We rent welding equipment to fabrication shops, and they keep asking for a six-axis arc welding robot: the arm on its own floor stand, with wire feeder and torch fitted. We want 1,000 a year. It has to carry 5 kg at the wrist and reach 1,444 mm from its turning axis. The three main axes should run at 120°/s and the three wrist axes at 280°/s. It must turn through at least 300° on its stand, and come back to a taught point within 0.1 mm. The stand gets 700 x 600 mm of floor, and our tail lifts take 450 kg for everything together.

Some things are fixed. The tool face follows ISO 9409-1-40-4-M6. Our feeder is 270 x 150 x 200 mm, weighs about 7 kg and has four M6 threads on 216 x 120 mm. The torch has a 26 mm shank. Our control cabinet gives 260 V three-phase for motors and 24 V for brakes. The machines live in spatter and grinding dust, and every month a new operator drives one into its end stop. Our fitter must be able to put that right on site with hand tools. Someone must also be able to free one joint at a time by hand while the drives are stopped.

Building it should cost no more than €14,000 without the cabinet. The maker is a foundry with its own machine shop. It cuts gears, but it can't grind their teeth; that work has to be sent out.

## Design

## What the arm has to hold

I size everything at full reach: lower arm leaning 70°, upper arm stretched out. The reach is 150 + 600 sin 70° + √(720² + 120²) = 1,444 mm. My mass estimates are 18 kg for the lower arm and 49 kg hung on the elbow, of which 9 kg is the feeder with its plate and 5 kg the payload.

- Shoulder: (49 x 0.564 + 18 x 0.28) x 9.81 = 320 N m.
- Elbow: the torch's centre lies about 0.34 m from the wrist centre, so (5 x 1.06 + 4 x 0.72 + 8 x 0.29) x 9.81 = 103 N m.
- Wrist: 5 x 9.81 x 0.34 = 17 N m on axes 4 and 5, and 5 x 9.81 x 0.118 = 6 N m on axis 6.
- Turning axis: I estimate the inertia at about 70 kg m².

## Where the weight goes

| Choice | Taken | Rejected, and why |
|---|---|---|
| Elbow drive | motor at the shoulder, with crank and parallel rod | motor at the elbow: its 6 kg alone adds 33 N m at the shoulder, and its gearbox more |
| Balance | two steel tension springs | counterweight 0.3 m behind the shoulder: 355 / (9.81 x 0.28) = 129 kg, which takes the machine past 450 kg |
| Wrist motors | behind the elbow, with shafts through the forearm | at the wrist: 2 x 2.7 kg x 0.72 m adds 38 N m at the elbow |
| Feeder | on the elbow | on the base: the wire is pushed through a far longer lead than the present 870 mm |
| Main reducers | three like spur trains, cut in house | bought precision reducers: less backlash, but three of them eat too far into €14,000 |

## Springs that free the shoulder motor

Reaching 120°/s in 0.3 s takes about 20 kg m² x 7 rad/s² = 140 N m. With the 320 N m of weight, that would use nearly all of the 470 N m rating.

Each spring runs from a pin 146 mm above the shoulder to the end of the elbow shaft. Its 57 coils of 7 mm wire give 9.7 N/mm. At full lean it is stretched by 126 mm and pulls 1.2 kN, so the pair gives 2 x 1,220 x 0.145 = 355 N m. The worst imbalance comes near a third of a right angle of lean, at about 105 N m.

## One gear train, three times

The stages are 18:94, 17:92 and 17:75, or 124.7:1. The motor's 2,500 rpm becomes 120°/s. Its 4.2 N m becomes 524 N m, or about 475 after losses, against ratings of 400, 470 and 350 N m on axes 1 to 3. The losses are a guess, but with its springs the shoulder needs only 105 + 140 = 245 N m. At full reach axis 1 needs 70 x 2.09 / 0.3 = 488 N m for the same 0.3 s ramp, only 12 below its 500 N m peak. That isn't safe on an estimated inertia, which must be worked out before release; if it comes out higher, the controller needs a longer ramp. At the shoulder's 800 N m peak the last mesh carries 800 / 0.094 = 8.5 kN on a 26 mm face. Three 10 mm dowels then take 800 / (3 x 0.0265) = 10 kN each without help from friction.

The crank journal also carries the lower arm's left side. The rod's lever shrinks to 82 mm at one end of elbow travel, where the 450 N m peak puts 5.5 kN into it.

Axis 1 uses the same train turned inside out: its output wheel stands still on a hollow shaft while the motor travels round it. A crossed roller bearing carries the body. The shaft has its own bearings, so a rigid tie to the base would make the two sets fight. A thin steel diaphragm carries the torque and gives way to misalignment.

## A slim wrist

Axis 4 has two spur stages, 67.8:1. Axes 5 and 6 each have a belt, a spur pair and a bevel pair, 66.7:1; axis 6 goes on through equal mitre gears. At 3,200 rpm that is 283 and 288°/s. Rated torques of 30, 25 and 10 N m stand against needs of 17, 21 and 6, as motor 5 also takes the reaction of axis 6: the torch's centre lies 0.32 m along that axis and 0.118 m beside it, which gives 5 x 9.81 x (0.32 + 0.118) = 21 N m.

## Stops that can be renewed

Driven at full speed into its stop, axis 1 carries ½ x 70 x 2.09² = 153 J. A soft 16 mm pin hangs from the gearbox floor and meets a block on the base at about ±172°. It is meant to bend before the iron does; the fitter saws it off and drops in another. Polyurethane blocks end axis 2, and two buffers on the lower arm end axis 3. Axis 4 has a soft pin too, an M8 screw in the back of the elbow, which meets two hardened 8 mm pins in the belt console. A pressed-in pin of 8 mm would be as strong as those two, and the fitter couldn't draw it. At full speed the payload and the motor's rotor, each about 0.6 kg m² at axis 4, bring ½ x 1.2 x 4.9² = 14 J. The screw's 6.5 mm core yields at about 18 N m, so it bends through some 45°. It is struck 4 mm above its root, with 18 / 0.004 = 4.5 kN. That puts 22.5 N m into a hardened pin, which would bend at about 150; whether the aluminium thread stands it is to be tested. With axis 4 at 90° the pin is clear of the wrist motors. The fitter first knocks it straight, since bent it would catch on the cover's round boss, and then unscrews it from behind. Axes 5 and 6 have only the controller's limits.

## Materials and processes

| Pieces | Material | Process, and what it asks |
|---|---|---|
| Base, gearbox floor, lower arm, crank, rod | ductile iron | sand cast with 1.5° draft; base and lower arm over cores |
| Turning body | cast iron | sand cast; each gearbox bored in one set-up |
| Gearbox covers, elbow and wrist housings | aluminium A356 | sand cast; lighter where it moves |
| Six motor boxes | aluminium A380 | die cast; 6,000 a year pay for the die |
| Forearm tube | aluminium 6061-T6 | turned |
| Gears and the gearboxes' pinion shafts | 16MnCr5 | hobbed or milled, hardened, flanks ground outside |
| Other shafts, roll gear | 42CrMo4 | turned, seats ground; teeth hobbed where there are any, and ground outside |
| Diaphragm | S355 | spun; dowel holes reamed together with its shaft |
| Stand | S235 | laser-cut and welded |
| Torch arm, holder, jaws | aluminium 6061-T6 | milled |
| Torch insulator | phenolic laminate | milled; its two sets of screws do not meet |

Iron stays where it is cheap and the mass limit allows it. Motors with brakes and resolvers, bearings, seals, belts, feeder and torch are bought.

## Cables

The motor cables have 1,145 mm free between a clip in the base and one above axis 1. They lie in a coil on a tray, then rise through a guide with a 42 mm bore. The coil winds and unwinds as the robot turns. The welding lead and gas hose stay outside and cross low on the body, under the sweep of crank and rod. Inside the rear plate sit the board that reads the resolvers and a board with seven buttons: one to enable, and one for each brake.

## Assembly and service

The axis 1 gear set goes in from below, then the floor, main bearing, base and diaphragm. The lower arm enters from behind between the stops, and the side gear sets slide in and bolt to it and to the crank. The wrist is set on the bench. The upper arm is hung, and the springs go on with the arm upright, where each pulls only 130 N. Feeder, harness and torch come last, in that order. The main trains are filled with oil for life; two grease nipples serve axis 1.

## Check against the brief

| Target | Verdict |
|---|---|
| 5 kg at 1,444 mm | met on torque, with estimated masses, at the shoulder (245 of 470 N m) and elbow (103 of 350). Axis 5 has only a sixth in hand (21 of 25), so the torch's mass and centre must be measured first; gear and bearing life to be tested |
| 120 and 280°/s | met by each axis alone: 120, 283 and 288. Missed when axes 2 and 3, or 5 and 6, turn fast together in the sense that adds up, since motor 3 and motor 6 must then run at the sum. Question to the buyer: may the controller slow such moves? If not, these two motors need about twice the speed |
| 300° of turn | met: 340° |
| Return within 0.1 mm | missed when a point is approached from both sides: 0.03 mm in the last mesh of axis 1 alone is 0.46 mm at full reach. From one side only: to be tested. The controller therefore ends every move to a seam's start from the same side on each axis, which costs some time. With the arc lit the torch can't overshoot and come back, so points along a seam must be taught in the direction of welding |
| Floor 700 x 600 mm | met: 600 x 530 |
| 450 kg | met on estimate: 366 kg; to be weighed |
| Tool face | met on diameters, bolt circle and threads; the recess is 4 mm deep, still to be checked against the standard |
| Feeder, torch, supply | met: M6 holes on 216 x 120 mm, jaws bored 26 mm, motors for 260 V and brakes for 24 V |
| Spatter and dust | seals, gaskets and sleeves fitted; to be tested |
| Crash repair on site | axes 1 to 4: to be tested. Axis 5: missed, as its nose would strike the fork. It needs a replaceable stop at the fork's mouth, whose room has to be worked out. Axis 6 has no end stop to be driven into, so the controller's limit is enough there |
| Freeing one joint by hand | to be tested; it needs the cabinet's 24 V. A freed elbow sinks under up to 103 N m, so the arm must be propped first, and a label must say so |
| €14,000 | not costed; the common gear train and the iron castings serve it, but bought parts, shop hours and outside grinding must be added up before release |
| 1,000 a year | not shown; the hours of our machines and of the gear grinder have to be worked out |

These points need care, and the weak spots among them stay open until their remedies are in place:

- The gear teeth are drawn at finished size. The shop cuts them 0.1 mm full on each flank, or 0.05 mm up to module 0.6, and the grinder takes that off after hardening.
- The welding lead bends to an estimated 43 mm once axis 1 is past about −75°, where 105 would give it full life. It is a wear part, as are the feeder lines at the shoulder and the wrist motors' resolver cables. But a worn welding lead can burn or shock someone, so it must get a guide that holds its bend at 105 mm or more over the whole turn; the room for that wider loop has to be worked out.
- The torch lead has no swivel, so programs must not wind axes 4 and 6 to their ends together. The controller must block that too, at a total twist still to be worked out.
- In some wrist poses the nozzle can meet the elbow drive's motor before axis 3 reaches its end. The controller must forbid them.
- The elbow housing has thick bars that may hide voids, so the first castings should be X-rayed.

The model below still has the old lead run and no stop on axis 5. Both hold up the release, and so does the question about combined speeds, since a no changes two motors.

design.py (build123d, millimetres) builds the pieces and their assembly, and ends with product, the parts list, where each made piece names the folder of its shop programs. Its other words: bodies: what moves as one, the first standing still; joins: how the copies of a body hold; joints: a tree, each at 0 in the pose drawn; after: joints that move first; loops: pins that close a linkage; couples: gears, screws, belts and cables; springs: their two ends; cables: drawn only; order: each copy with the way it comes from, and how far; show: about six seconds of the product at work; stands: false if it is held, hung or bolted down; mounted: what a wall, door or bench holds; along: threaded on before the wire is fixed; yearly: how many are made in a year; spec: the ratings, loads, sizes and flows of such a product; drives: what moves each axis; tools: tool points with their payload; harnesses: wires and cables with their ends, holds and runs, cut to length; tolerances: datums, sizes and fits that matter, by piece. Part 1 of 5:

FILE: design.py
"""Six-axis arc welding robot with a parallel rod and open balancing springs: 5 kg at 1444 mm, on its pedestal, with wire feeder and torch."""
import functools
import math

from build123d import *


def polar(radius, angle, centre=(0, 0)):
    return centre[0] + radius * math.cos(math.radians(angle)), centre[1] + radius * math.sin(math.radians(angle))


def bolt_circle(d, count, first=0):
    return [polar(d / 2, first + 360 * k / count) for k in range(count)]


def corners(x, y, *more, centre=(0, 0)):
    return [(centre[0] + i * x, centre[1] + j * y, *more) for i, j in ((1, 1), (-1, 1), (-1, -1), (1, -1))]


def angle_between(a, b, opposite):
    return math.degrees(math.acos((a * a + b * b - opposite * opposite) / (2 * a * b)))


def centres(stage):
    return stage[0] * (stage[1] + stage[2]) / 2


def tip(stage, k):
    return stage[0] * (stage[k] + 2)


def heading(start, end):
    return math.degrees(math.atan2(end[1] - start[1], end[0] - start[0]))


def tight(d):
    return d + INTERFERENCE[d]


# A turned profile is (z at its start, (diameter, z at its end), ...); a third number is the diameter at the end of a taper.
# An outline is a list of lobes (x, y, radius), anticlockwise, joined by their tangents.

# Axes
PEDESTAL_H = 500
SHOULDER_X, SHOULDER_Z = 150, 475
LOWER_ARM = 600
ELBOW_RISE = 120
FOREARM = 720
FLANGE_REACH = 85
LEVER = (-222, -6)  # rod pin from the shoulder axis on the crank, and from the elbow axis on the housing
POSE = (69, 66, -44, 32, 105, 0)
RANGES = ((-170, 170), (-70, 70), (-65, 70), (-150, 150), (-115, 115), (-300, 300))

# Fits and threads
DRAFT = 1.5
LEAD_IN, FINE_EDGE = 0.5, 0.3
JOURNAL, SEAT = 0.012, 0.02  # a ball bearing's journal (k6) over, and its seat (N7) under, the ring's size
CONE_FIT, CUP_FIT = 0.04, 0.05  # the same for a taper roller bearing, whose preload is set afterwards
INTERFERENCE = {10: 0.02, 12: 0.025, 14: 0.028, 18: 0.035, 19: 0.035, 22: 0.035, 26: 0.05, 74: 0.08, 85: 0.08}  # of a shaft in a bore of this size
PLAY = 0.04  # a pilot under its bore
SEAT_PLAY = 0.14  # in a large seat, where screws hold the ring
END_FLOAT = 0.3  # of a shaft between two ball bearings
SHIM, SHIM_RANGE = 0.5, (0.05, 1)  # each gap is gauged, and a shim picked from this range sets preload or a bevel gear's depth
# After hardening every flank is ground to ISO 1328 grade 4, and the bevel gears are then lapped in pairs. That is a gear grinder's work, outside this shop,
# whose machines leave 0.1 on each flank for it, or 0.05 up to module 0.6; the teeth are drawn at their finished size
BACKLASH, FLANK_GRADE = 0.03, 4  # warmth takes up to 0.012 of it, run-out 0.007, and centres bored within 0.01 another 0.007
MOTOR_SLIDE = 0.25  # of a motor on its screws, each way, to set the backlash of its pinion
RING_PLAY = 0.01  # the sliding seat (H6) of an intermediate shaft's bearing, over the ring's size
ROOT_WIDTH = 1  # the least width of a bevel gear's tooth gap
PITCH = {2.5: 0.45, 3: 0.5, 4: 0.7, 5: 0.8, 6: 1, 8: 1.25, 10: 1.5, 12: 1.75, 16: 2}
CLEAR = {2.5: 2.9, 3: 3.4, 4: 4.5, 5: 5.5, 6: 6.6, 8: 9, 10: 11, 16: 18}
HEAD = {2.5: 4.5, 3: 5.5, 4: 7, 5: 8.5, 6: 10, 8: 13, 10: 16, 16: 24}
HEX_KEY = {2.5: 2, 3: 2.5, 4: 3, 5: 4, 6: 5, 8: 6, 10: 8, 16: 14}
CLINCH = {4: (5.4, 7.9, 2), 6: (8.7, 11, 4)}  # self-clinching nuts: hole, body, height
CIRCLIPS = {19: (18, 1.2, 3.9, 2.5, 2)}  # DIN 471: groove, thickness, lug, back, eye
DOWEL_POSITION = 0.015  # where several round dowels stand close together, each hole is held within this circle
DIAMOND_FIT = 0.02  # a diamond pin's shank is p6, so that it can't turn in its H7 hole
DIAMOND_LAND, DIAMOND_FLANK = {4: 1, 8: 1.5}, 30  # of a diamond pin's head: the width of its two lands, by its size, and the angle of its flats
SYNC_MARK = (3, 1.5)  # diameter and depth
CENTRE = [(0, 0)]

# Bearings and seals: bore, outside, width
MAIN_BEARING = (115, 240, 28)
MAIN_INNER_SCREWS = bolt_circle(139, 12)
MAIN_OUTER_TURN = 4  # two of the outer screws straddle the second shaft's seat in the gearbox floor
MAIN_OUTER_SCREWS = bolt_circle(217, 12, MAIN_OUTER_TURN)
BEARINGS = {"32914": (70, 100, 20), "32006": (30, 55, 17), "6204": (20, 47, 14), "6202": (15, 35, 11), "6010": (50, 80, 16), "3204": (20, 47, 20.6),
            "71817": (85, 110, 13), "71816": (80, 100, 10), "608": (8, 22, 7), "686": (6, 13, 5), "6800": (10, 19, 5), "6900": (10, 22, 6),
            "6802": (15, 24, 5), "6003": (17, 35, 10), "7002": (15, 32, 9), "7003": (17, 35, 10), "6804": (20, 32, 7)}
TAPERED = ("32914", "32006")
SHIMS = {"Output": (90, 100), "Tube": (80, 86), "Wrist": (28, 32), "Crown": (12, 18), "Mitre": (10, 14), "Pinion": (18, 22), "Nose": (30, 35)}
IDLER_BEARINGS = {"Second": "6204", "First": "6202", "Roll": "608"}  # of the intermediate shafts
IDLER_SEATS = {shaft: BEARINGS[number][1] + RING_PLAY for shaft, number in IDLER_BEARINGS.items()}
OUTPUT_SEAL, ELBOW_SEAL, TUBE_SEAL, FLANGE_SEAL = (70, 90, 10), (40, 55, 7), (90, 110, 12), (22, 30, 4)
V_RING, SKIRT_END = (250, 6.5, 8), 118  # bore, height and fitted width of the seal round the main bearing, and the lower edge of the skirt that carries it
GREASE_RING_T, GREASE_WAY = 0.3, 3

# Grease nipple DIN 71412 A, M6
GREASE_NIPPLE_D = 6  # thread, major diameter
GREASE_NIPPLE_DEEP = 5.5  # length of the thread
GREASE_NIPPLE_AF = 7  # hexagon, across flats
GREASE_NIPPLE_BODY = 3  # height of the hexagon
GREASE_NIPPLE_ANGLE = 0  # the head's lean from the thread's axis
GREASE_NIPPLE_Z = 3  # height at which the head's axis leaves the thread's
GREASE_NIPPLE_OUT = 0  # along the head's axis to its foot
GREASE_NIPPLE_HEAD = 6.5  # diameter of the head's bead, which the coupler grips

# Pedestal
PEDESTAL_PLATE = (600, 530, 16)
PEDESTAL_X = -30
COLUMN_T = 10
COLUMN_H = PEDESTAL_H - 2 * PEDESTAL_PLATE[2]
COLUMN_DEPTH, COLUMN_SPAN = 380, 420
WEB_X, RIB_Y, RIB_DEPTH = 60, 80, 120
ANCHORS = corners(260, 225, centre=(PEDESTAL_X, 0))

# Base
BASE_R, BASE_RIM, BASE_TOP, BASE_NECK, BASE_WALL = 236, 80, 116, 138, 8
DECK, DECK_H = [(-22, 204, 30), (-165, 164, 70), (-165, -164, 70), (-22, -204, 30)], 112
REAR_BOX, REAR_BOX_H = corners(35, 156, 20, centre=(-305, 0)), 185
REAR_X = -342
REAR_WINDOW, REAR_MID = (296, 128, 8), 92
GASKET, GASKET_T, GASKET_SEAT = (311, 141, 12), 6, 4
BASE_BOLTS = [(250, 0), (-190, 160), (-190, -160)]  # three M16
FOOT_H, FOOT_R = 44, 30
EXTRA_STOPS = corners(52, 210, centre=(-72, 0))
MAIN_SEAT, DIAPHRAGM_SEAT, DIAPHRAGM_SHIM = 100, 81, 1
# Stop of axis 1: a soft pin hangs from a lug of the gearbox floor and meets a low block on the base. In a crash it bends between the two, and is renewed
STOP_R, STOP_TOP = 159, 128
PIN_LUG, PIN_LUG_T = [(STOP_R - 8, 0, 24), (126, 0, 28)], 22
BASE_CLIP, BASE_CLIP_TURN = (-205, -30, 66), -45  # its screw looks out of the rear window
RIB_ANGLES = [heading((0, 0), at) for at in BASE_BOLTS]
TRAY_R, TRAY_T, TRAY_SEAT, TRAY_SCREWS = 190, 1.5, 9, [polar(181, a) for a in RIB_ANGLES]
DIAPHRAGM_T, DIAPHRAGM_D, HAT_D, HAT_H, HAT_BEND = 3, 160, 100, 42, 5
CABLE_BORE, SHAFT_TOP = 46, 80
# Diaphragm and hollow shaft are screwed together, and their dowel holes are drilled and reamed through both. One stands off the pitch, so that the pair fits only as reamed
HAT_CIRCLE, HAT_DOWEL_OFFSET = 58, 4
HAT_SCREWS, HAT_DOWELS = bolt_circle(HAT_CIRCLE, 6), [polar(HAT_CIRCLE / 2, 30 + HAT_DOWEL_OFFSET), *bolt_circle(HAT_CIRCLE, 6, 30)[1:]]
GUIDE_D, GUIDE_BEAD, HAT_HOLE = CABLE_BORE - 0.2, CABLE_BORE + 0.7, CABLE_BORE + 1
CABLE_GUIDE, GUIDE_BORE = (-48, (45, -39.3, GUIDE_BEAD), (GUIDE_BEAD, -38, GUIDE_D), (GUIDE_D, SHAFT_TOP), (56, 83)), (-48, (43.4, -45, 42), (42, SHAFT_TOP), (42, 83, 48))

# Connector plate, seen from inside the base
PANEL = (330, 168, 3)
PANEL_SCREWS = [(x, y) for x in (-140, 0, 140) for y in (-77, 77)]
POWER_SOCKET, SIGNAL_SOCKET, USER_SOCKET, AIR_INLET, BATTERY_AT, EARTH_AT = (70, -35), (-120, 40), (128, -20), (128, -48), (-45, 33), (22, -2)
SOCKET_HOLES = (41.5, 16)  # heavy-duty housing, size 10 B
SOCKET_SCREWS = corners(*SOCKET_HOLES, centre=POWER_SOCKET)
EARTH_BLOCK, EARTH_BLOCK_AT, EARTH_PITCH, EARTH_WAYS = (50, 16, 22), (88, 1), 5, 9
EARTH_BLOCK_HOLES = [(-30, 0), (30, 0)]
MEASURING_BOARD, MEASURING_AT = (140, 80), (-72, -20)
BRAKE_BOARD, BRAKE_AT = (120, 46), (82, 36)
BOARD_T, BOARD_EDGE, STANDOFF_H = 1.6, 5, 10
BUTTON_Y, BUTTON_HOLE, MEMBRANE, MEMBRANE_T = 4, 12, (112, 20, 4), 0.3
BUTTONS = [(15 * k - 45, BUTTON_Y) for k in range(7)]  # the enabling button, then axes 1 to 6

# Main gear train, alike on axes 1 to 3: module, pinion, wheel. z runs from the gearbox floor toward the motor
STAGE_1, STAGE_2, STAGE_3 = (1, 18, 94), (1.5, 17, 92), (2.5, 17, 75)
MOTOR_FROM_SECOND = 76
CASE_H, MOTOR_FACE, CASE_WALL, RIM_INSET = 51, 73, 8, 9
FIRST_SHAFT = (-11, (15 + JOURNAL, 0), (20, 2), (tip(STAGE_2, 1), 20), (21.5, 27), (tight(18), CASE_H), (15 + JOURNAL, 62))
FIRST_WHEEL, FIRST_BORE = (27, (32, 37), (tip(STAGE_1, 2), 47)), (27, (18, 47))
SECOND_SHAFT = (-14, (20 + JOURNAL, 0), (tight(26), 19), (34, 21), (tip(STAGE_3, 1), 49), (27, CASE_H), (20 + JOURNAL, 65))
SECOND_WHEEL, SECOND_BORE = (1, (42, 3), (tip(STAGE_2, 2), 19)), (1, (26, 19))
OUTPUT_SHAFT = (-42, (70, -20), (70 + CONE_FIT, 0), (80, 22), (tight(74), CASE_H), (70 + CONE_FIT, 72))
HOLLOW_SHAFT, HOLLOW_BORE = (-38, *OUTPUT_SHAFT[1:], (70, SHAFT_TOP)), (-38, (CABLE_BORE, SHAFT_TOP))
OUTPUT_WHEEL, OUTPUT_BORE = (22, (tip(STAGE_3, 2), 48), (90, CASE_H)), (22, (74, CASE_H))
OUTPUT_SCREWS, OUTPUT_DOWELS, BONDED_SEAL = bolt_circle(46, 6, 30), bolt_circle(53, 3), (10.7, 16, 1.5)
# Keys to DIN 6885: shaft, width, height, depth in the shaft, length, z of the middle
FIRST_KEY, SECOND_KEY, OUTPUT_KEY = (18, 6, 6, 3.5, 18, 38), (26, 8, 7, 4, 14, 9.5), (74, 20, 12, 7.5, 25, 36.5)


def train(to_second, to_motor, hand):
    """Where the second shaft, the first shaft and the motor stand round an output."""
    second = polar(centres(STAGE_3), to_second)
    swing = angle_between(centres(STAGE_2), MOTOR_FROM_SECOND, centres(STAGE_1))
    return second, polar(centres(STAGE_2), to_motor - hand * swing, second), polar(MOTOR_FROM_SECOND, to_motor, second)


TRAINS = [train(139, 161, -1), train(229.5, 232, 1), train(-229.5, -232, -1)]
MOTOR_TURNS = [180, 232, -232]

# Turning body
PAN_Z, SIDE_Y = 160, 118  # the floors of the three gearboxes
PAN = [(0, 0, 145), (-87, 76, 90), (-153, 97, 66), (-163, 44, 70), (-140, -48, 68)]
PAN_TOP, FLOOR_T = 61, 11
SIDE_CASE = [(0, 0, 122), (-72, 35, 62), (-165, -122, 80), (-122, -143, 76)]
SIDE_BACK, SEAL_FACE = -24, -35
RIM_SCREWS = 12
COVER_TOP, COVER_BOSS, COVER_BOSS_R, COVER_BLEND = 71, 97, 76, 4
COVER_CLIP, COVER_CLIP_TURN = (-48, 32), 34  # of the feeder's lines, on the left cover
OIL_PLUGS, PAN_PLUGS = [(-52, 76), (-42, -138)], [(-165, -55)]
# The pan's wall sweeps up into the legs. Its two front lobes at each height: height, x, y, radius
TOWER, PAN_FLANK = [(PAN_Z, 2, 2, 143), (200, 22, 23, 122), (240, 58, 58, 90), (310, 106, 86, 74), (395, 146, 92, 70)], -102
# The room between and behind the legs: height, rear of the legs, their inner faces
SADDLE, SADDLE_BLEND, LEG_EDGE, LEG_BLEND = [(PAN_Z + PAN_TOP, -68, 82), (TOWER[-1][0] + 5, 20, 104)], 16, 10, 8
LEG_POCKET, LEG_POCKET_Y = [(42, 242, 8), (100, 246, 12), (132, 299, 8)], (74, 122)
FIXTURE_HOLES, FIXTURE_BOSS = [(78, 6), (-78, 6)], -9  # plugged after machining
# Stops of axis 2: a buffer (length, width, height) on each flank of the lug behind the arm's hub meets a cast rib
STOP_ANGLE, STOP_FACE, LUG_HALF, LUG_TURN, LUG_INNER = 72, 55, 12.5, 78, 47
BUFFER, BUFFER_PLATE, BUFFER_R, BUFFER_HOLES = (44, 25, 36), 3, 82, (-14, 14)
STOP_RIB = [(SIDE_BACK + CASE_WALL - 1, 36, 78), (STOP_FACE - SIDE_Y, 12, 94)]  # at its root and its tip: level, thickness, reach of its back
STOP_SPAN = (57, 104)
BUFFER_Y = STOP_FACE + BUFFER[1] / 2
MAST_SCREWS, MAST_Y, MAST_W, MAST_H, NECK_TOP, PAN_CLIP = [(-12, -53), (12, -53)], -38, 60, 88, 88, (-118, -88)
PAN_CLIP_TURN = -20
PAN_NECK_R, SKIRT_R = 65, 127.5
MAIN_PORT_ANGLE, MAIN_PORT_R, MAIN_PORT_Z, NECK_PORT_Z = MAIN_OUTER_TURN + 45, 108.5, -25, CASE_H + 21.5  # grease ways to the main bearing and to the upper cone of axis 1
BRACKET_T = 3
CLIP_BORES, CLIP_REACH, CLIP_T = {"Trunk": 25, "Feed": 22, "Branch": 15, "Guide": 20, "Lead": 9, "Battery": 14.5}, 21, 2

# Balancing springs
SPRING_RISE, SPRING_Y = 146, 113
SPRING_D, SPRING_WIRE, SPRING_COILS, SPRING_FREE = 42, 7, 57, 476
SPRING_LUG, LUG_FACE, LUG_SCREW = [(0, SPRING_RISE, 22), (-28, 131, 14), (-36, 108, 6), (28, 110, 6)], 44, (-28, 132)
GUARD, GUARD_T, GUARD_LIP = [(18, 124), (22, 152), (-13, 195), (-78, 195), (-44, 158), (-44, 124)], 4, 28
SPRING_PIN = (-12, (16 - PLAY, 2.5), (tight(22), LUG_FACE + GUARD_T), (32, LUG_FACE + GUARD_T + 8))
SPRING_ROLLER, ROLLER_BORE = (-7.5, (36, -4), (27.8, 6.7)), (-7.5, (18, 6.7))
ROLLER_BUSH = (16, 18, 12)
ROLLER_WASHER, ROLLER_WASHER_BORE = (0, (34, 3)), (0, (CLEAR[8], 3))

# Motors: square, length, spigot, bolt circle, screw, flange thickness
MAIN_MOTOR, ROLL_MOTOR, WRIST_MOTOR = (96, 170, 60, 110, 6, 10), (80, 166, 40, 90, 5, 8), (80, 134, 50, 90, 5, 8)
MOTOR_SHIELD, SEAM = 10, 1
MOTOR_O_RING_SEAT = MAIN_MOTOR[2] + 5.4
BOX, BOX_CORNER, BOX_ROUND, BOX_WALL = (124, 90, 40), 20, 10, 3
BOX_SCREWS = corners(36, 38)
MAIN_BOX_SHIFT, ROLL_BOX_SHIFT = 15, 28
BOX_GASKET_T, BOX_GAP = 1.5, 1.2  # free and squeezed
BOX_WINDOW = [(59, 24), (54, 29), (26.5, 29), (26.5, 42)]  # a quarter of the gasket's opening
KEY_HOLE, SOCKET_O_RING, SOCKET_TOP = 8, (12, 2.5), 49
SOCKET_SHOULDER = BOX_GAP + BOX[2] - BOX_WALL - 0.8 * SOCKET_O_RING[1]
SOCKETS = [(48, 13), (48, -13)]  # power and resolver, from the middle of the box
WRIST_SOCKETS = [(17, 31), (-17, 31)]  # close round axis 4, so that the loops keep their size as it turns

# Lower arm sections: height, rear, front, half width
BEAM = [(10, -46, 48, 47), (60, -36, 60, 48), (120, -25, 65, 52), (200, -21, 64, 55), (300, -20, 63, 54), (400, -20, 62, 52), (480, -22, 59, 50), (540, -29, 46, 49), (595, -35, 35, 48)]
BEAM_WALL = 5.5
HUB_R, HUB_RIGHT, HUB_LEFT = 56, 80, 50
HEAD_R, HEAD_HALF = 42, 52
LIP_X, LIP_Z, LIP_HALF = 76, 474, 42
ARM_WINDOWS = (526, 92)
TOOLING_D, ARM_TOOLING, ROD_TOOLING = 6.5, [polar(BUFFER_R, -90 - LUG_TURN), (67, LIP_Z - 12)], [(0, 60), (0, LOWER_ARM - 60)]  # holes for the fixture's screws
# Seats of the clips (y, z, x); the lower one is a horn that lifts the cables off the arm's back, to the line of the springs
ARM_CLIPS, SEAT_TIP, SEAT_SLOPE, SEAT_Y = [(9, 168, -84), (0, 424, -46)], 18, 10, 9
ARM_EARTH, WASHER, EARTH_LOCK = (0, 480, -37), (6.4, 12, 1.6), (11.8, 1.6)
ROD_BUFFER, ROD_BUFFER_AT, ROD_BUFFER_X = (35, 25, 8), (35, 393), -31  # the rod's upper eye meets it at the rear end of axis 3
SIDE_BOSS = (-16, 421)

# Crank and rod; y across the arm
EYE_Y, ROD_Y = (54, 76), (22, 52)
ROD_EYE_R, ROD_WAIST, ROD_NECK = 29.5, 44, 30
ROD_BEARING_Y, ROD_CLIP_Y, ROD_GROOVE = 25.4, 46, (49.5, 1.85)  # groove to DIN 472
ROD_PIN = (21.4, (27, ROD_BEARING_Y), (20 + JOURNAL, 53), (tight(19), EYE_Y[1]), (18, 77.3), (19, 80))
ROD_SPACER, ROD_SPACER_BORE = (ROD_CLIP_Y, (27, EYE_Y[0])), (ROD_CLIP_Y, (20.2, EYE_Y[0]))

# Elbow
EAR_Y = (55, 78)
RIGHT_EAR = [(0, 0, 46), (105, 95, 22), (-8, 95, 20)]
EAR_TAIL = [(0, 0, 36), (-150, -30, 14)]
ELBOW_CONE = 44
ELBOW_SHAFT = (-120, (16 - PLAY, -105.5), (26, -90), (30, -78), (27.5, -74), (30, ELBOW_CONE), (40 - PLAY, EAR_Y[1]), (68, 84), (26, 105.5), (16 - PLAY, 120))
ELBOW_SLEEVE, ELBOW_SLEEVE_BORE = (-81, (40 - PLAY, -ELBOW_CONE)), (-81, (30.05, -ELBOW_CONE))
COLLAR_SCREWS = bolt_circle(55, 4, 45)
BARREL_R, BARREL_END = 68, 178
FEEDER_PAD, FEEDER_SCREWS = 198, corners(60, 30, centre=(95, 0))  # M8 threads for equipment

# Axis 4; z runs forward along the tube
ROLL_1, ROLL_2, ROLL_SHIFT = (0.6, 17, 104), (1, 13, 144), 0.3
ROLL_SHAFT_AT = (-centres(ROLL_2), 0)
ROLL_MOTOR_AT = (-centres(ROLL_2) - centres(ROLL_1), 0)
ROLL_PAD, ROLL_SEAT = 2.5, ROLL_MOTOR[0] + 1  # the motor's pad as cast, and the square that is faced under its whole flange
ROLL_FLOOR, ROLL_JOINT, ROLL_ROOF, ROLL_BACK = -28, -41, -60, -71
ROLL_CASE = [(0, 0, 88), (-143, 30, 15), (-143, -30, 15)]
ROLL_ROOM = [(0, 0, 76), (*ROLL_MOTOR_AT, 22)]
ROLL_SCREWS = [polar(82, a) for a in (25, 70, 112, -112, -70, -25)] + [(-146, 22), (-146, -22)]
ROLL_DOWELS = [polar(82, 47), (-148, 0)]
ROLL_BRACKET_SCREWS = [(-98, -43), (-122, -35)]
SIDE_POST_AT, SIDE_POST_H, SIDE_CLIP_TURN = (25, -ELBOW_RISE), 70, 10  # keeps the feeder's lines outside the left spring
ROLL_STOP_R = 70  # here the soft pin's hole comes out in the flat of the cover's roof; its thread ends short of that, and keeps the pin off the gear
ROLL_SHAFT = (-67, (8, ROLL_ROOF), (11, -58), (tip(ROLL_2, 1) + 2 * ROLL_SHIFT, -42), (tight(10), ROLL_FLOOR), (8, -21))
ROLL_WHEEL, ROLL_WHEEL_BORE = (-42, (22, -40), (tip(ROLL_1, 2), -31)), (-42, (10, -31))
ROLL_KEY = (10, 3, 3, 1.8, 8, -35)
CONSOLE_X = -80
ROLL_GEAR = (CONSOLE_X - 2, (84 - PLAY, CONSOLE_X), (90, -57), (tip(ROLL_2, 2) - 2 * ROLL_SHIFT, -43), (86, ROLL_FLOOR), (63 - PLAY, ROLL_FLOOR + 4))
ROLL_GEAR_BORE = (CONSOLE_X - 2, (59, ROLL_FLOOR + 4))

# Cable bracket: a plate hangs from the back of the roll cover, and its outer edge is bent back into a cheek that carries two rubber guides
BRACKET_Y, BRACKET_W, BRACKET_SPAN = 140, 56, (14, 100)
BRACKET_CHEEK = [(ROLL_BACK - 2 * BRACKET_T, BRACKET_SPAN[0]), (-107, BRACKET_SPAN[0]), (-107, 54), (-130, 65), (-130, BRACKET_SPAN[1]), (ROLL_BACK - 2 * BRACKET_T, BRACKET_SPAN[1])]
PLATE_CLIP, PLATE_CLIP_TURN = (-99, 24), 252
GUIDE_CLIPS, LEAD_CLIP_TURN = [(-119, 76), (-96, 38)], 102
GUIDE_L, GUIDE_FRONT, GUIDE_DROOP, GUIDE_BORES = 80, 10, 8, {"Wrist": 12.5, "Roll": 9}

# Arm tube
WRIST_JOINT, WRIST_PLATE_T, WRIST_R = -100, 8, 49
TUBE_END = FOREARM + WRIST_JOINT - WRIST_PLATE_T
TUBE = (ROLL_FLOOR, (80, -14), (80, 148, 83), (85, 165), (tight(85), 181), (102, 440, 92), (92, 500), (92, TUBE_END, 2 * WRIST_R))
TUBE_BORE = (ROLL_FLOOR, (63, ROLL_FLOOR + 6), (62, TUBE_END - 6), (63, TUBE_END))
TUBE_MARK, TUBE_MARK_AT = (9, 44), TUBE_END - 24
WEAR_RING, WEAR_RING_BORE = (TUBE[3][1], (TUBE_SEAL[0], TUBE[4][1])), (TUBE[3][1], (85, TUBE[4][1]))

# Wrist gears: module, pinion, wheel
WRIST_SPUR, WRIST_BEVEL, MITRE = (0.5, 18, 72), (1.5, 10, 50), (1.5, 20, 20)
BEVEL_FACE, MITRE_FACE, BEVEL_SHIFT, BEVEL_RUNOUT = 8, 7, 0.3, 3
PINION_Y, DRIVE_R = 27.5, 22
DRIVE_ANGLE = angle_between(PINION_Y, DRIVE_R, centres(WRIST_SPUR))
PINIONS = [(-PINION_Y, 0), (PINION_Y, 0)]
DRIVES = [polar(-DRIVE_R, DRIVE_ANGLE), polar(DRIVE_R, DRIVE_ANGLE)]
DRIVE_TEETH = (627, 638)
# A drive shaft's pinion runs midway between two bearings. Its tip slides in the front one, whose seat opens into the bevel pinion's bore on its unloaded side
TIP_BEARING, DRIVE_NECK = (-75, -70), 7.5
DRIVE_SHAFT = (-127, (10, CONSOLE_X - 2), (12, 614.5), (10, 621), (DRIVE_NECK, DRIVE_TEETH[0]), (tip(WRIST_SPUR, 1), DRIVE_TEETH[1]),
               (DRIVE_NECK, FOREARM + TIP_BEARING[0] - 0.5), (BEARINGS["686"][0] - RING_PLAY / 2, FOREARM + TIP_BEARING[1]))
PINION_STEM, PINION_SEAT, WHEEL_ROOM = [38.5, (12, 55.5), (17 + JOURNAL, 83), (tight(14), -WRIST_JOINT), (10 + JOURNAL / 2, 106)], 56, 38
PINION_WAY, PINION_ASIDE = 18.6, 3  # the passage for a pinion's head lies so far outward that the face for the seal stays whole
# The spacer is ground to the length that sets a pinion's depth; the shim behind the rear bearing then preloads both bearings with 60 N.
PINION_SPACER, PINION_SPACER_BORE = (66, (21.5, 83)), (66, (17.1, 83))
WRIST_WHEEL, WRIST_WHEEL_BORE = (83, (tip(WRIST_SPUR, 2), 93), (26, 99)), (83, (14, 99))
WRIST_KEY, MITRE_KEY, CROWN_KEY = (14, 5, 3, 2, 12, 91), (10, 3, 3, 1.8, 10, 16.5), (12, 4, 4, 2.5, 18, 29.5)  # the first of the low form, which the front bearing passes
CROSS_KEYS = [(*MITRE_KEY[:5], -MITRE_KEY[5]), CROWN_KEY]
MITRE_D, MITRE_FRONT, MITRE_WEB, MITRE_BACK, MITRE_ROOM = 31.2, 9.5, 16.5, 23, 32
CROWN_BACK = [40.2, (25, 41, 23), (20, 48)]
CROWN_SCREWS, CROWN_DOWEL = [polar(20, a) for a in (62, 125, -125, -62)], [(-20, 0)]

# Belts of axes 5 and 6, HTD 3M; z runs back from the console's face
BELT_PITCH, BELT_W, BELT_CENTRES, PULLEY_TEETH = 3, 9, 58, (18, 60)
BELT_PLANES = (18, 32.5)
WRIST_MOTOR_R = 46
BELT_ANGLE = 180 - angle_between(WRIST_MOTOR_R, DRIVE_R, BELT_CENTRES)
WRIST_MOTORS = [(WRIST_MOTOR_R, 0), (-WRIST_MOTOR_R, 0)]
PULLEYS = [polar(-DRIVE_R, BELT_ANGLE), polar(DRIVE_R, BELT_ANGLE)]
CONSOLE = [(73, 28, 14), (36, 46, 10), (0, 22, 39), (-36, 46, 10), (-73, 28, 14), (-73, -28, 14), (-36, -46, 10), (0, -22, 39), (36, -46, 10), (73, -28, 14)]
CONSOLE_FLOOR, CONSOLE_H, MOTOR_PLATE_T = 10, 48, 8
CONSOLE_SCREWS = [polar(35.5, BELT_ANGLE + a) for a in (45, 90, 135, -45, -90, -135)]
PLATE_SCREWS = corners(36, 47)
BELT_SLIDE, MOTOR_WASHER = 0.8, (10, 1)  # each motor slides so far either way on its screws, to tension its own belt
CONSOLE_END, BELT_WINDOW, BELT_WINDOW_Z = 90, 25, 27
CONSOLE_STOPS = [polar(ROLL_STOP_R, a) for a in (-19, 19)]

# Wrist
FORK_HALF, FORK_FLOOR, CHEEK, TILT_HALF, NOSE_HALF = 20, -53, 47, 19.2, 20.5
WEAR_PLATE, WEAR_PLATE_T = [(0, 0, WRIST_R), (FORK_FLOOR + 2, 15, 2), (FORK_FLOOR + 2, -15, 2)], 0.5
WRIST_SCREWS, WRIST_DOWELS, WRIST_PLATE_SCREWS = corners(26.5, 30), [(-12, 23), (12, -23)], [(0, 40), (0, -40)]
TUBE_DOWEL, SCREW_SEAT, PORT_FACE = [(-14, 38)], -50, 35  # the wrist's screws are driven through the grease ports in the cheeks
GREASE_PORT, GREASE_FACE = (-69, -16), 43
WRIST_POCKET, POCKET_X, POCKET_FLOOR = (32, 12, 4), -82, 44
WRIST_COVER = (41, (80 - PLAY, 43), (77.6, 45), (80 - PLAY, CHEEK), (2 * WRIST_R, 50), (2 * WRIST_R, 52, 92))
WRIST_COVER_BORE = (41, (32, 48 + SHIM), (28, 52))
WRIST_COVER_SCREWS = bolt_circle(87, 6, 30)
WRIST_PLATE = (WRIST_JOINT - WRIST_PLATE_T - 3, (63 - 2 * PLAY, WRIST_JOINT - WRIST_PLATE_T), (2 * WRIST_R, WRIST_JOINT))
PINION_GROOVE, SEAL_GROOVE, TILT_SEAL = (54, 82, 1.3), (87.8, 94.6, 2), (88.57, 2.62)  # inside, outside, depth; X-ring to AS568-153
NOSE, NOSE_BEARING, TAIL_BEARING = 69, (60.5, 70.5), (33, 42)
NOSE_CAP, NOSE_CAP_BORE = (NOSE, (49, 76)), (NOSE, (35, NOSE_BEARING[1] + SHIM), (30, 75), (24, 76))
# The spindle's matched angular contact bearings stand back to back. Their two spacers are ground to one length, and the nut closes the pair to its preload of 100 N
INNER_SPACER, INNER_SPACER_BORE, OUTER_SPACER, OUTER_SPACER_BORE = [(TAIL_BEARING[1], (d, NOSE_BEARING[0])) for d in (20.4, 17.1, 31.9, 28)]
SPINDLE_THREAD, ELBOW_NUT, SPINDLE_NUT = (15, 1, MITRE_BACK + SHIM, 31.5), (30, 44, 45, 9), (15, 20, 25, 9)  # a nut's thread, face, outside and width
# Tool flange to ISO 9409-1-40-4-M6
TOOL_FLANGE = (MITRE_FRONT, (tight(10), SPINDLE_THREAD[2]), (SPINDLE_THREAD[0], SPINDLE_THREAD[3]), (13.4, TAIL_BEARING[0] + 0.5), (15 + JOURNAL, TAIL_BEARING[1] + 1),
               (17 + JOURNAL, NOSE_BEARING[1]), (FLANGE_SEAL[0], 77), (50, FLANGE_REACH))
TOOL_RECESS = (MITRE_FRONT, (0, FLANGE_REACH - 4), (25, FLANGE_REACH))
TOOL_SCREWS, TOOL_DOWEL = bolt_circle(40, 4, 45), [(20, 0)]

# Welding equipment
RISER = (160, 90, 40, 4)
RISER_SPACER = (RISER[3], (16, RISER[2] - RISER[3]))
FEEDER_PLATE, FEEDER_PLATE_X = (320, 170, 10), 135
FEEDER, FEEDER_X, INSULATOR_H = (270, 150, 198), 98, 15
FEEDER_Z = FEEDER_PAD + RISER[2] + FEEDER_PLATE[2] + INSULATOR_H
FEEDER_FEET = corners(108, 60)
FEEDER_OUTLET, FEEDER_HINGE_Y, GAS_UNION_L = 100, -10, 22
FEEDER_INLETS = {"control": (20, 115), "current": (10, 48), "gas": (-30, 32), "air": (38, 28), "wire": (-5, 14)}
TORCH_X, TORCH_TAIL, TORCH_BEND, TORCH_ANGLE = 118, 72, 335, 30
TORCH_SHANK, TORCH_R = (26, 155, 190), 26  # the shank's diameter, start and end; the body's radius
ARM_X, ARM_TOP, ARM_HALF = (36, 52), 126, 21
ARM_SPIGOT = (25 - PLAY, 3.5)
# The holder is half-lapped on the arm. It swings about the pivot screw to aim the torch, and a second screw in an arc slot locks it.
HOLDER_PIVOT, HOLDER_LOCK_R, HOLDER_SWING = (44, 96), 20, 12
HOLDER_HALF, HOLDER_Z, LAP_Z, LAP_X = 16, (110, 160), 72, 61
HOLDER_FRONT, INSULATOR_BACK = TORCH_X - TORCH_R, 66
HOLDER = [(23, 102), (48, 76), (60, HOLDER_Z[0]), (HOLDER_FRONT, HOLDER_Z[0]), (HOLDER_FRONT, HOLDER_Z[1]), (INSULATOR_BACK, HOLDER_Z[1]), (31, 126)]
JOINT_SCREWS, HOLDER_SCREWS = [HOLDER_PIVOT, polar(HOLDER_LOCK_R, 90, HOLDER_PIVOT)], [(73, 0), (85, 0)]
INSULATOR = [(INSULATOR_BACK, HOLDER_Z[1]), (HOLDER_FRONT, HOLDER_Z[1]), (HOLDER_FRONT, 232), (85, 232), (INSULATOR_BACK, 184)]
# Two like jaws close round the torch's shank, and leave a gap for their screws to draw on
JAW_HALF, JAW_Z, JAW_GAP = 25, (162, 188), 1
JAW_SCREWS = [(y, sum(JAW_Z) / 2) for y in (-18.5, 18.5)]


# ---------------------------------------------------------------- features

FLAT = Location()
OVER = Rot(180, 0, 0)
RIGHTWARD = Location(Plane.XZ)  # a sketch seen from the right; its z runs toward -y
LEFTWARD = Rot(-90, 0, 0)  # z runs toward +y
ALONG = Location(Plane.YZ)  # z runs toward +x
TUBE_AXIS = Pos(0, 0, ELBOW_RISE) * ALONG
CASES = [Pos(0, 0, PAN_Z), Pos(SHOULDER_X, -SIDE_Y, SHOULDER_Z) * RIGHTWARD, Pos(SHOULDER_X, SIDE_Y, SHOULDER_Z) * LEFTWARD]
REAR_FACE = Pos(REAR_X, 0, REAR_MID) * ALONG
CLIP_FACE = Pos(*BASE_CLIP) * Rot(0, 0, BASE_CLIP_TURN) * Rot(0, -90, 0)
STOP_LUG = Rot(0, LUG_TURN, 0)
SHOULDER_MARKS = Rot(0, 45, 0)  # the zero marks of axis 2 lie in front of the upper stop
LUG_FLANKS = [STOP_LUG * Pos(side * LUG_HALF, -BUFFER_Y, -BUFFER_R) * Rot(0, 90 * side, 0) for side in (1, -1)]
CONSOLE_ENDS = [Rot(0, 0, turn) * ALONG * Pos(0, BELT_WINDOW_Z, CONSOLE_END) for turn in (0, 180)]
ROD_BUFFER_SEAT = Pos(ROD_BUFFER_X, 0, 0) * Rot(0, 0, -DRAFT) * ALONG * Pos(*ROD_BUFFER_AT) * OVER
GREASE_POINTS = [Rot(0, 0, MAIN_PORT_ANGLE) * Pos(SKIRT_R + 0.7, 0, MAIN_PORT_Z) * ALONG, Pos(PAN_NECK_R, 0, NECK_PORT_Z) * ALONG]  # on gearbox 1
CUT = Mode.SUBTRACT
HOLE_TABLE = []  # as on a drawing: (kind, frame, places, mouth, rows, pitch) of the holes drawn so far


def lobed(lobes, inset=0):
    """The outline round a list of lobes."""
    ring = [(x, y, r - inset) for x, y, r in lobes]
    pairs = list(zip(ring, ring[1:] + ring[:1]))
    normals = [math.degrees(math.atan2(b[1] - a[1], b[0] - a[0]) - math.acos((a[2] - b[2]) / math.dist(a[:2], b[:2]))) for a, b in pairs]
    with BuildSketch() as sketch:
        with BuildLine():
            for (a, b), before, after in zip(pairs, normals[-1:] + normals, normals):
                ThreePointArc(polar(a[2], before, a), polar(a[2], before + (after - before) % 360 / 2, a), polar(a[2], after, a))
                Line(polar(a[2], after, a), polar(b[2], after, b))
        make_face()
    return sketch.sketch


def disc(radius, at=(0, 0)):
    with BuildSketch() as sketch:
        with Locations(at):
            Circle(radius)
    return sketch.sketch


def oblong(length, width, radius=0, at=(0, 0), turn=0):
    with BuildSketch() as sketch:
        with Locations(at):
            Rectangle(length, width, rotation=turn)
        if radius:
            fillet(sketch.vertices(), radius)
    return sketch.sketch


def polygon(points, radius=0):
    anticlockwise = sum(a[0] * b[1] - a[1] * b[0] for a, b in zip(points, points[1:] + points[:1])) > 0
    with BuildSketch() as sketch:
        Polygon(*points[::1 if anticlockwise else -1], align=None)
        if radius:
            fillet(sketch.vertices(), radius)
    return sketch.sketch


def all_round(quarter):
    """The corners of an outline that is symmetric about x and y."""
    half = quarter + [(-x, y) for x, y in quarter[::-1]]
    return half + [(-x, -y) for x, y in half]


def octagon_corners(length, width, corner):
    return all_round([(length / 2, width / 2 - corner), (length / 2 - corner, width / 2)])


def octagon(length, width, corner, radius=0, x=0):
    return polygon([(x + u, v) for u, v in octagon_corners(length, width, corner)], radius)


def hexagon(flats):
    return polygon(bolt_circle(flats / math.cos(math.pi / 6), 6))


def round_rim(lobes, count, first):
    """Evenly spaced places on the rim of a gear case, from its front."""
    rim = lobed(lobes, RIM_INSET).wire()
    front = rim.param_at_point((lobes[0][2] - RIM_INSET, 0, 0))
    return [tuple(rim.position_at((front + (k + first) / count) % 1))[:2] for k in range(count)]


def pad(sketch, start, end, frame=FLAT, draft=0, edge=0, mode=Mode.ADD):
    """Extrudes a sketch from one level to another; it narrows by the draft, and its far edge is rounded."""
    with BuildPart() as prism:
        extrude(sketch, abs(end - start), dir=(0, 0, 1), taper=draft)
        if edge:
            fillet(prism.edges().group_by(Axis.Z)[-1], edge)
    add(frame * Pos(0, 0, start) * (prism.part if end > start else prism.part.mirror(Plane.XY)), mode=mode)


def contour(profile, side=1, edge=LEAD_IN):
    """The (radius, z) points of a turned profile, outside (1) or bore (-1), with its open corners chamfered."""
    rows, z, points = profile[1:], profile[0], []
    for k, row in enumerate(rows):
        first, last, end = row[0] / 2, row[-1 if len(row) > 2 else 0] / 2, row[1]
        before = side * (first - rows[k - 1][-1 if len(rows[k - 1]) > 2 else 0] / 2) if k else math.inf
        after = side * (last - rows[k + 1][0] / 2) if k + 1 < len(rows) else math.inf
        broken = edge and first and abs(last - first) < (end - z) / 2
        points += [(first - side * edge, z), (first, z + edge)] if broken and before > 2 * edge else [(first, z)]
        points += [(last, end - edge), (last - side * edge, end)] if broken and after > 2 * edge else [(last, end)]
        z = end
    return [p for k, p in enumerate(points) if not k or p != points[k - 1]]


def revolved(points, radius=0):
    with BuildPart() as body:
        revolve(Plane.XZ * polygon(points, radius), Axis.Z)
    return body.part


def turned(profile, hole=None, edge=LEAD_IN):
    inside = contour(hole, -1, edge) if hole else [(0, profile[0]), (0, profile[-1][1])]
    return revolved(contour(profile, 1, edge) + inside[::-1])


def sleeve(inside, outside, start, end, edge=0):
    return turned((start, (outside, end)), (start, (inside, end)), edge)


def holes(kind, places, mouth, rows, frame, pitch=0):
    """Stepped holes from a face: each row is (diameter, level of its floor). Fits have a lead-in at the mouth."""
    way, lead = math.copysign(1, rows[0][1] - mouth), LEAD_IN * (kind == "fit")
    points, z = [(0, mouth)] + [(rows[0][0] / 2 + lead, mouth)] * bool(lead), mouth + way * lead
    for d, end in rows:
        points += [(d / 2, z), (d / 2, end)]
        z = end
    cutter = revolved(points + [(0, z)])
    add([frame * Pos(*at) * cutter for at in places], mode=CUT)
    HOLE_TABLE.append((kind, frame, places, mouth, rows, pitch))


def bore(places, mouth, *rows, frame=FLAT):
    holes("fit", places, mouth, rows, frame)


def drill(places, mouth, *rows, frame=FLAT):
    holes("clear", places, mouth, rows, frame)

def clinch_holes(places, d, mouth, end, frame=FLAT):
    """Drilled to size and left sharp, for self-clinching nuts."""
    holes("clinch", places, mouth, ((CLINCH[d][0], end),), frame)


def tap(places, d, mouth, end, frame=FLAT):
    """Blind threads, drilled three pitches deeper."""
    holes("thread", places, mouth, ((d, end), (round(d - PITCH[d], 1), end + math.copysign(3 * PITCH[d], end - mouth))), frame, PITCH[d])


def tap_through(places, d, mouth, end, frame=FLAT, pitch=None):
    holes("thread", places, mouth, ((d, end),), frame, pitch or PITCH[d])


def sync_mark(at, inward):
    """One of the two dimples that line up across a joint at its zero, where the turn counter is set."""
    holes("mark", CENTRE, -0.5, (SYNC_MARK,), Location(Plane(at, z_dir=inward)))


def grease_way(frame, length):
    """The thread of a grease nipple, and the way drilled on from it."""
    tap(CENTRE, 6, 0, -7.5, frame)
    drill(CENTRE, 0, (GREASE_WAY, -length), frame=frame)


def flank(module, teeth, shift, thinner, addendum, dedendum=1.25, count=3):
    """(radius, half the tooth's angle) up an involute flank of 20 degrees."""
    pitch, alpha = module * teeth / 2, math.radians(20)
    base, root, top = pitch * math.cos(alpha), pitch - (dedendum - shift) * module, pitch + (addendum + shift) * module
    half = (math.pi / 2 + 2 * shift * math.tan(alpha) - thinner / module) / teeth + math.tan(alpha) - alpha
    low = max(base, root)
    radii = [root] * (root < base) + [low + (top - low) * k / (count - 1) for k in range(count)]
    return [(r, math.degrees(half - math.tan(a := math.acos(min(base / r, 1))) + a)) for r in radii]


def cut_teeth(module, teeth, start, end, shift=0):
    side, edges = flank(module, teeth, shift, BACKLASH / 2, 1.05), []
    for turn in (360 * k / teeth for k in range(teeth)):
        rising, falling = [polar(r, turn - a) for r, a in side], [polar(r, turn + a) for r, a in side]
        edges += [Edge.make_three_point_arc(*points[-3:]) for points in (rising, falling)]
        edges += [Edge.make_line(*points[:2]) for points in (rising, falling) if len(points) > 3]
        edges += [Edge.make_line(rising[-1], falling[-1]), Edge.make_line(falling[0], polar(side[0][0], turn + 360 / teeth - side[0][1]))]
    gaps = Face(Wire.make_circle(side[-1][0] + module), [Wire(edges)])
    add(Solid.extrude(Pos(0, 0, start) * gaps, (0, 0, end - start)), mode=CUT, clean=False)


def bevel_cone(stage, k):
    """Cone distance, pitch angle and profile shift of the pinion (1) or wheel (2) of a bevel pair, whose apex is the origin."""
    shift = 0 if stage[1] == stage[2] else BEVEL_SHIFT * (3 - 2 * k)
    return stage[0] * math.hypot(*stage[1:]) / 2, math.atan2(stage[k], stage[3 - k]), shift


def bevel_rim(stage, k, face):
    """(radius, z) of the toothed rim: under the toe, the toe's tip, the heel's tip, under the heel. The teeth are stub teeth."""
    cone, angle, shift = bevel_cone(stage, k)
    heel = [(cone * math.sin(angle) + h * math.cos(angle), cone * math.cos(angle) - h * math.sin(angle)) for h in (stage[0] * (shift + 0.8), stage[0] * (shift - 1.2))]
    return [(r * (1 - face / cone), z * (1 - face / cone)) for r, z in heel[::-1]] + heel


def bevel_gap(stage, k, face):
    """The outline of the tooth gap on +x, at the heel."""
    cone, angle, shift = bevel_cone(stage, k)
    teeth = stage[k] / math.cos(angle)
    half = [polar(r, 180 / teeth - a, (-stage[0] * teeth / 2, 0)) for r, a in flank(stage[0], teeth, shift, BACKLASH / 2, 0.95, 1, 2 if teeth > 100 else 5)]
    half = [(h, max(w, ROOT_WIDTH / 2 * cone / (cone - face - stage[0]))) for h, w in half]
    return [Vector(cone * math.sin(angle) + h * math.cos(angle), w, cone * math.cos(angle) - h * math.sin(angle)) for h, w in [(h, -w) for h, w in half[::-1]] + half]


def cut_bevel_teeth(stage, k, face, apex):
    cone, angle, _ = bevel_cone(stage, k)
    gap, out = bevel_gap(stage, k, face), Vector(math.cos(angle), 0, -math.sin(angle)) * 0.5
    ends = [Wire.make_polygon([p * size for p in [gap[0] + out, *gap, gap[-1] + out]]) for size in (1 - (face + BEVEL_RUNOUT) / cone, 1 + BEVEL_RUNOUT / cone)]
    cutter = Solid.make_loft(ends, ruled=True)
    add([Pos(0, 0, apex) * Rot(0, 0, 360 * (n + 0.5) / stage[k]) * cutter for n in range(stage[k])], mode=CUT, clean=False)


def key_outline(key):
    with BuildSketch() as sketch:
        with Locations((0, key[5])):
            SlotOverall(key[4], key[1], rotation=90)
    return sketch.sketch


def key_seat(key):
    pad(key_outline(key), key[0] / 2 - key[3], key[0] / 2 + 1, ALONG, mode=CUT)


def keyway_top(key):
    return key[0] / 2 - key[3] + key[2] + 0.2


def keyway(key, hole):
    pad(oblong(keyway_top(key), key[1], at=(keyway_top(key) / 2, 0)), hole[0] - 1, hole[-1][1], mode=CUT)


def angle_section(leg_x, leg_z, t):
    """A sheet bent up through a right angle at the origin: one leg along +x, one along +y, inside radius one thickness."""
    with BuildSketch() as sketch:
        Polygon((0, 0), (leg_x, 0), (leg_x, t), (t, t), (t, leg_z), (0, leg_z), align=None)
        fillet(sketch.vertices().sort_by_distance((t, t, 0))[0], t)
        fillet(sketch.vertices().sort_by_distance((0, 0, 0))[0], 2 * t)
    return sketch.sketch


def board_holes(size, at=(0, 0)):
    return [(at[0] + i * (size[0] / 2 - BOARD_EDGE), at[1] + j * (size[1] / 2 - BOARD_EDGE)) for i in (-1, 0, 1) for j in (-1, 1)]


PAN_SCREWS, PAN_DOWELS = round_rim(PAN, RIM_SCREWS, 0.5), round_rim(PAN, 2, 1 / 6)
SIDE_SCREWS, SIDE_DOWELS = round_rim(SIDE_CASE, RIM_SCREWS, 0), round_rim(SIDE_CASE, 2, -1 / 12)
PAN_JACKS, SIDE_JACKS = round_rim(PAN, 2, 1 / 3), round_rim(SIDE_CASE, 2, 1 / 12)  # threads for the screws that lift floor and covers off


# ---------------------------------------------------------------- pedestal and base


def make_pedestal_top():
    with BuildPart() as plate:
        pad(oblong(*PEDESTAL_PLATE[:2], 4, (PEDESTAL_X, 0)), 0, PEDESTAL_PLATE[2])
        tap_through(BASE_BOLTS, 16, 0, PEDESTAL_PLATE[2])
    return plate.part


def make_pedestal_foot():
    with BuildPart() as plate:
        pad(oblong(*PEDESTAL_PLATE[:2], 4, (PEDESTAL_X, 0)), 0, PEDESTAL_PLATE[2])
        drill(ANCHORS, 0, (22, PEDESTAL_PLATE[2]))
    return plate.part


def column_plate(width):
    with BuildPart() as plate:
        pad(oblong(width, COLUMN_H), 0, COLUMN_T)
    return plate.part


def make_column_flange():
    return column_plate(COLUMN_DEPTH)


def make_column_web():
    return column_plate(COLUMN_SPAN)


def make_column_rib():
    return column_plate(RIB_DEPTH)


@functools.cache
def base_form(wall=0):
    """The outside of the base, or with a wall the room under it."""
    with BuildSketch() as dish:
        Polygon((0, 0), (BASE_R - wall, 0), (BASE_R - wall - 3, BASE_RIM - wall * 0.7), (BASE_NECK, BASE_TOP - wall), (0, BASE_TOP - wall), align=None)
        fillet(dish.vertices().sort_by(Axis.X)[-2], 14 - wall)
    with BuildPart() as form:
        revolve(Plane.XZ.rotated((0, 0, 180)) * dish.sketch, Axis.Z)
        pad(lobed(DECK, wall), 0, DECK_H - wall, draft=DRAFT, edge=12 - wall)
        pad(lobed(corners(40, 146, 20, centre=(-250, 0)), wall), 0, DECK_H - wall - 4, draft=DRAFT, edge=12 - wall)
        pad(lobed(REAR_BOX, wall), 0, REAR_BOX_H - wall, draft=DRAFT, edge=12 - wall)
        split(bisect_by=Plane.YZ.offset(REAR_X + 1.5 * wall))
    return form.part


@functools.cache
def base_skin():
    with BuildPart() as skin:
        add(base_form())
        pad(lobed([(*BASE_BOLTS[0], FOOT_R), (BASE_R - 20, 0, FOOT_R + 2)]), 0, FOOT_H, draft=DRAFT, edge=3)
        pad(polygon([(BASE_NECK - 6, BASE_TOP + 3), (BASE_R - 8, BASE_RIM + 10), (BASE_R - 5, BASE_RIM - 10), (BASE_NECK - 8, BASE_TOP - 6)], 2), -10, 10, RIGHTWARD)
        pad(oblong(28, 26, 4, (-STOP_R, 0)), DECK_H - 2, STOP_TOP, draft=DRAFT, edge=2)  # stop of axis 1
        add(revolved([(0, MAIN_SEAT + 6), (80, MAIN_SEAT + 6), (81, MAIN_SEAT - 4), (124, MAIN_SEAT - 4), (126, BASE_TOP), (0, BASE_TOP)]), mode=CUT)
        for at in BASE_BOLTS[1:]:
            pad(disc(19, at), DECK_H, FOOT_H, draft=2, mode=CUT)
    return skin.part


@functools.cache
def base_room():
    with BuildPart() as room:
        add(base_form(BASE_WALL))
        add(revolved([(0, DIAPHRAGM_SEAT), (83, DIAPHRAGM_SEAT), (90, MAIN_SEAT - 13), (131, MAIN_SEAT - 13), (135, BASE_TOP), (0, BASE_TOP)]), mode=CUT)
        pad(lobed([(*BASE_BOLTS[0], FOOT_R), (BASE_R - 20, 0, FOOT_R - 8)]), 0, FOOT_H, mode=CUT)
        for at in BASE_BOLTS[1:]:
            pad(disc(FOOT_R - 4, at), DECK_H, 0, draft=DRAFT, mode=CUT)
        for at in EXTRA_STOPS:
            pad(disc(13, at), DECK_H, DECK_H - 28, draft=DRAFT, mode=CUT)
        for angle, at in zip(RIB_ANGLES, TRAY_SCREWS):
            pad(polygon([(95, 95), (120, 62), (232, 20), (232, DECK_H), (95, DECK_H)]), -4, 4, Rot(0, 0, angle) * RIGHTWARD, mode=CUT)
            pad(disc(9, at), DECK_H, TRAY_SEAT, draft=DRAFT, mode=CUT)
        pad(oblong(84, 22, 4, (6, 0)), -14, 0, CLIP_FACE, DRAFT, mode=CUT)
        pad(oblong(*REAR_WINDOW), 0, 14, REAR_FACE)
        pad(oblong(GASKET[0] + 1, GASKET[1] + 1, GASKET[2]), 0, GASKET_SEAT, REAR_FACE, DRAFT)
    return room.part


def make_base():
    with BuildPart() as base:
        add(base_skin())
        add(base_room(), mode=CUT)
        add(sleeve(MAIN_BEARING[0] - PLAY, 180, MAIN_SEAT, BASE_TOP), mode=CUT)
        pad(disc(BASE_NECK + 2), BASE_TOP, BASE_TOP + 4, mode=CUT)  # the face for the V-ring's lip
        drill(CENTRE, DIAPHRAGM_SEAT, (HAT_D + 12, DIAPHRAGM_SEAT + 6), (HAT_D + 4, BASE_TOP))
        drill(MAIN_INNER_SCREWS, DIAPHRAGM_SEAT, (CLEAR[8], MAIN_SEAT))
        drill(BASE_BOLTS, 0, (CLEAR[16], FOOT_H))
        tap(EXTRA_STOPS, 12, DECK_H, DECK_H - 14)
        tap_through(CENTRE, 6, 0, -14, CLIP_FACE)
        tap(TRAY_SCREWS, 5, TRAY_SEAT, TRAY_SEAT + 12)
        sync_mark((180, 0, 104.5), (-0.3, 0, -1))
        tap_through(PANEL_SCREWS, 5, 0, 1.5 * BASE_WALL, REAR_FACE)
    return base.part


def make_diaphragm():
    t, hat, rim, hole = DIAPHRAGM_T, HAT_D / 2, DIAPHRAGM_D / 2, HAT_HOLE / 2
    with BuildPart() as diaphragm:
        with BuildSketch(Plane.XZ) as section:
            Polygon((hole, -t), (hat, -t), (hat, HAT_H - t), (rim, HAT_H - t), (rim, HAT_H), (hat - t, HAT_H), (hat - t, 0), (hole, 0), align=None)
            for corner, radius in (((hat - t, 0), HAT_BEND), ((hat, -t), HAT_BEND + t), ((hat, HAT_H - t), HAT_BEND), ((hat - t, HAT_H), HAT_BEND + t)):
                fillet(section.vertices().sort_by_distance((*corner, 0))[0], radius)
        revolve(axis=Axis.Z)
        drill(HAT_SCREWS, -t, (CLEAR[6], 0))
        bore(flipped(HAT_DOWELS), -t, (6, 0))
        drill(MAIN_INNER_SCREWS, HAT_H - t, (CLEAR[8], HAT_H))
    return diaphragm.part


def make_diaphragm_shim():
    """Cut in thicknesses from 0.3 to 2, and picked to fill the gauged gap, so that the diaphragm sits free of strain."""
    with BuildPart() as shim:
        add(sleeve(HAT_D + 14, DIAPHRAGM_D, 0, DIAPHRAGM_SHIM))
        drill(MAIN_INNER_SCREWS, 0, (CLEAR[8], DIAPHRAGM_SHIM))
    return shim.part


def make_cable_tray():
    """The harness's slack coil glides on it."""
    with BuildPart() as tray:
        pad(disc(TRAY_R), 0, TRAY_T)
        drill(TRAY_SCREWS, 0, (CLEAR[5], TRAY_T))
    return tray.part


def make_cable_guide():
    """It hangs on its collar. Its bead is ramped both ways, so that a worn one can be pulled out."""
    return turned(CABLE_GUIDE, GUIDE_BORE, 0)


def make_connector_plate():
    t = PANEL[2]
    with BuildPart() as plate:
        pad(oblong(*PANEL[:2], 8), 0, t)
        pad(oblong(64, 36, 2, POWER_SOCKET), 0, t, mode=CUT)
        clinch_holes(SOCKET_SCREWS, 4, 0, t)
        drill(PANEL_SCREWS, 0, (CLEAR[5], t))
        drill([SIGNAL_SOCKET, USER_SOCKET], 0, (16.2, t))
        drill([AIR_INLET], 0, (12.2, t))
        tap_through(BOARD_POSTS + EARTH_BLOCK_SCREWS, 3, 0, t)
        drill([(BRAKE_AT[0] + x, BRAKE_AT[1] + y) for x, y in BUTTONS], 0, (BUTTON_HOLE, t))
        clinch_holes([(BATTERY_AT[0], BATTERY_AT[1] + CLIP_REACH), EARTH_AT], 6, 0, t)
    return plate.part


def make_panel_gasket():
    """Drawn at its free thickness; the plate squeezes it by a third."""
    with BuildPart() as gasket:
        pad(oblong(*GASKET), 0, GASKET_T)
        pad(oblong(*REAR_WINDOW), 0, GASKET_T, mode=CUT)
    return gasket.part


def make_button_membrane():
    """It closes the finger holes from inside, so that the buttons lie sunk."""
    with BuildPart() as membrane:
        pad(oblong(*MEMBRANE), 0, MEMBRANE_T)
    return membrane.part


def circuit_board(size):
    with BuildPart() as board:
        pad(oblong(*size), 0, BOARD_T)
        drill(board_holes(size), 0, (3.2, BOARD_T))
    return board.part


def make_measuring_board():
    return circuit_board(MEASURING_BOARD)


def make_brake_board():
    return circuit_board(BRAKE_BOARD)


# ---------------------------------------------------------------- turning body and main gear trains


def floor_seats(shafts, frame=FLAT):
    """Seats of the output's bearing and seal, and of the two intermediate shafts, in a gearbox floor"""
    bore(CENTRE, 0, (100 - CUP_FIT, -20), (OUTPUT_SEAL[1], -32), (76, SEAL_FACE), frame=frame)
    bore([shafts[0]], 0, (IDLER_SEATS["Second"], -14), (40, -16), frame=frame)
    bore([shafts[1]], 0, (IDLER_SEATS["First"], -11), (29, -13), frame=frame)


def motor_screws(motor, at=(0, 0), turn=0):
    return [polar(motor[3] / 2, turn + 45 + 90 * k, at) for k in range(4)]


def key_holes(motor, shift):
    """Where a motor's end plate lies over one of its screws; a long key reaches that through a hole, which is then plugged."""
    return [(x, y) for x, y in motor_screws(motor) if x > 0 or not shift]


def roof_seats(shafts, turn, frame=FLAT):
    """Seats of the intermediate shafts and of the motor with its O-ring, on the motor's side of a gearbox"""
    bore([shafts[0]], CASE_H, (IDLER_SEATS["Second"], CASE_H + 14 + END_FLOAT), (40, CASE_H + 16), frame=frame)
    bore([shafts[1]], CASE_H, (IDLER_SEATS["First"], CASE_H + 11 + END_FLOAT), (29, CASE_H + 13), frame=frame)
    drill([shafts[2]], MOTOR_FACE, (MOTOR_O_RING_SEAT, MOTOR_FACE - 1.6), (MAIN_MOTOR[2] + 2 * MOTOR_SLIDE, MOTOR_FACE - 5), (30, CASE_H), frame=frame)
    tap(motor_screws(MAIN_MOTOR, shafts[2], turn), 6, MOTOR_FACE, MOTOR_FACE - 12, frame)
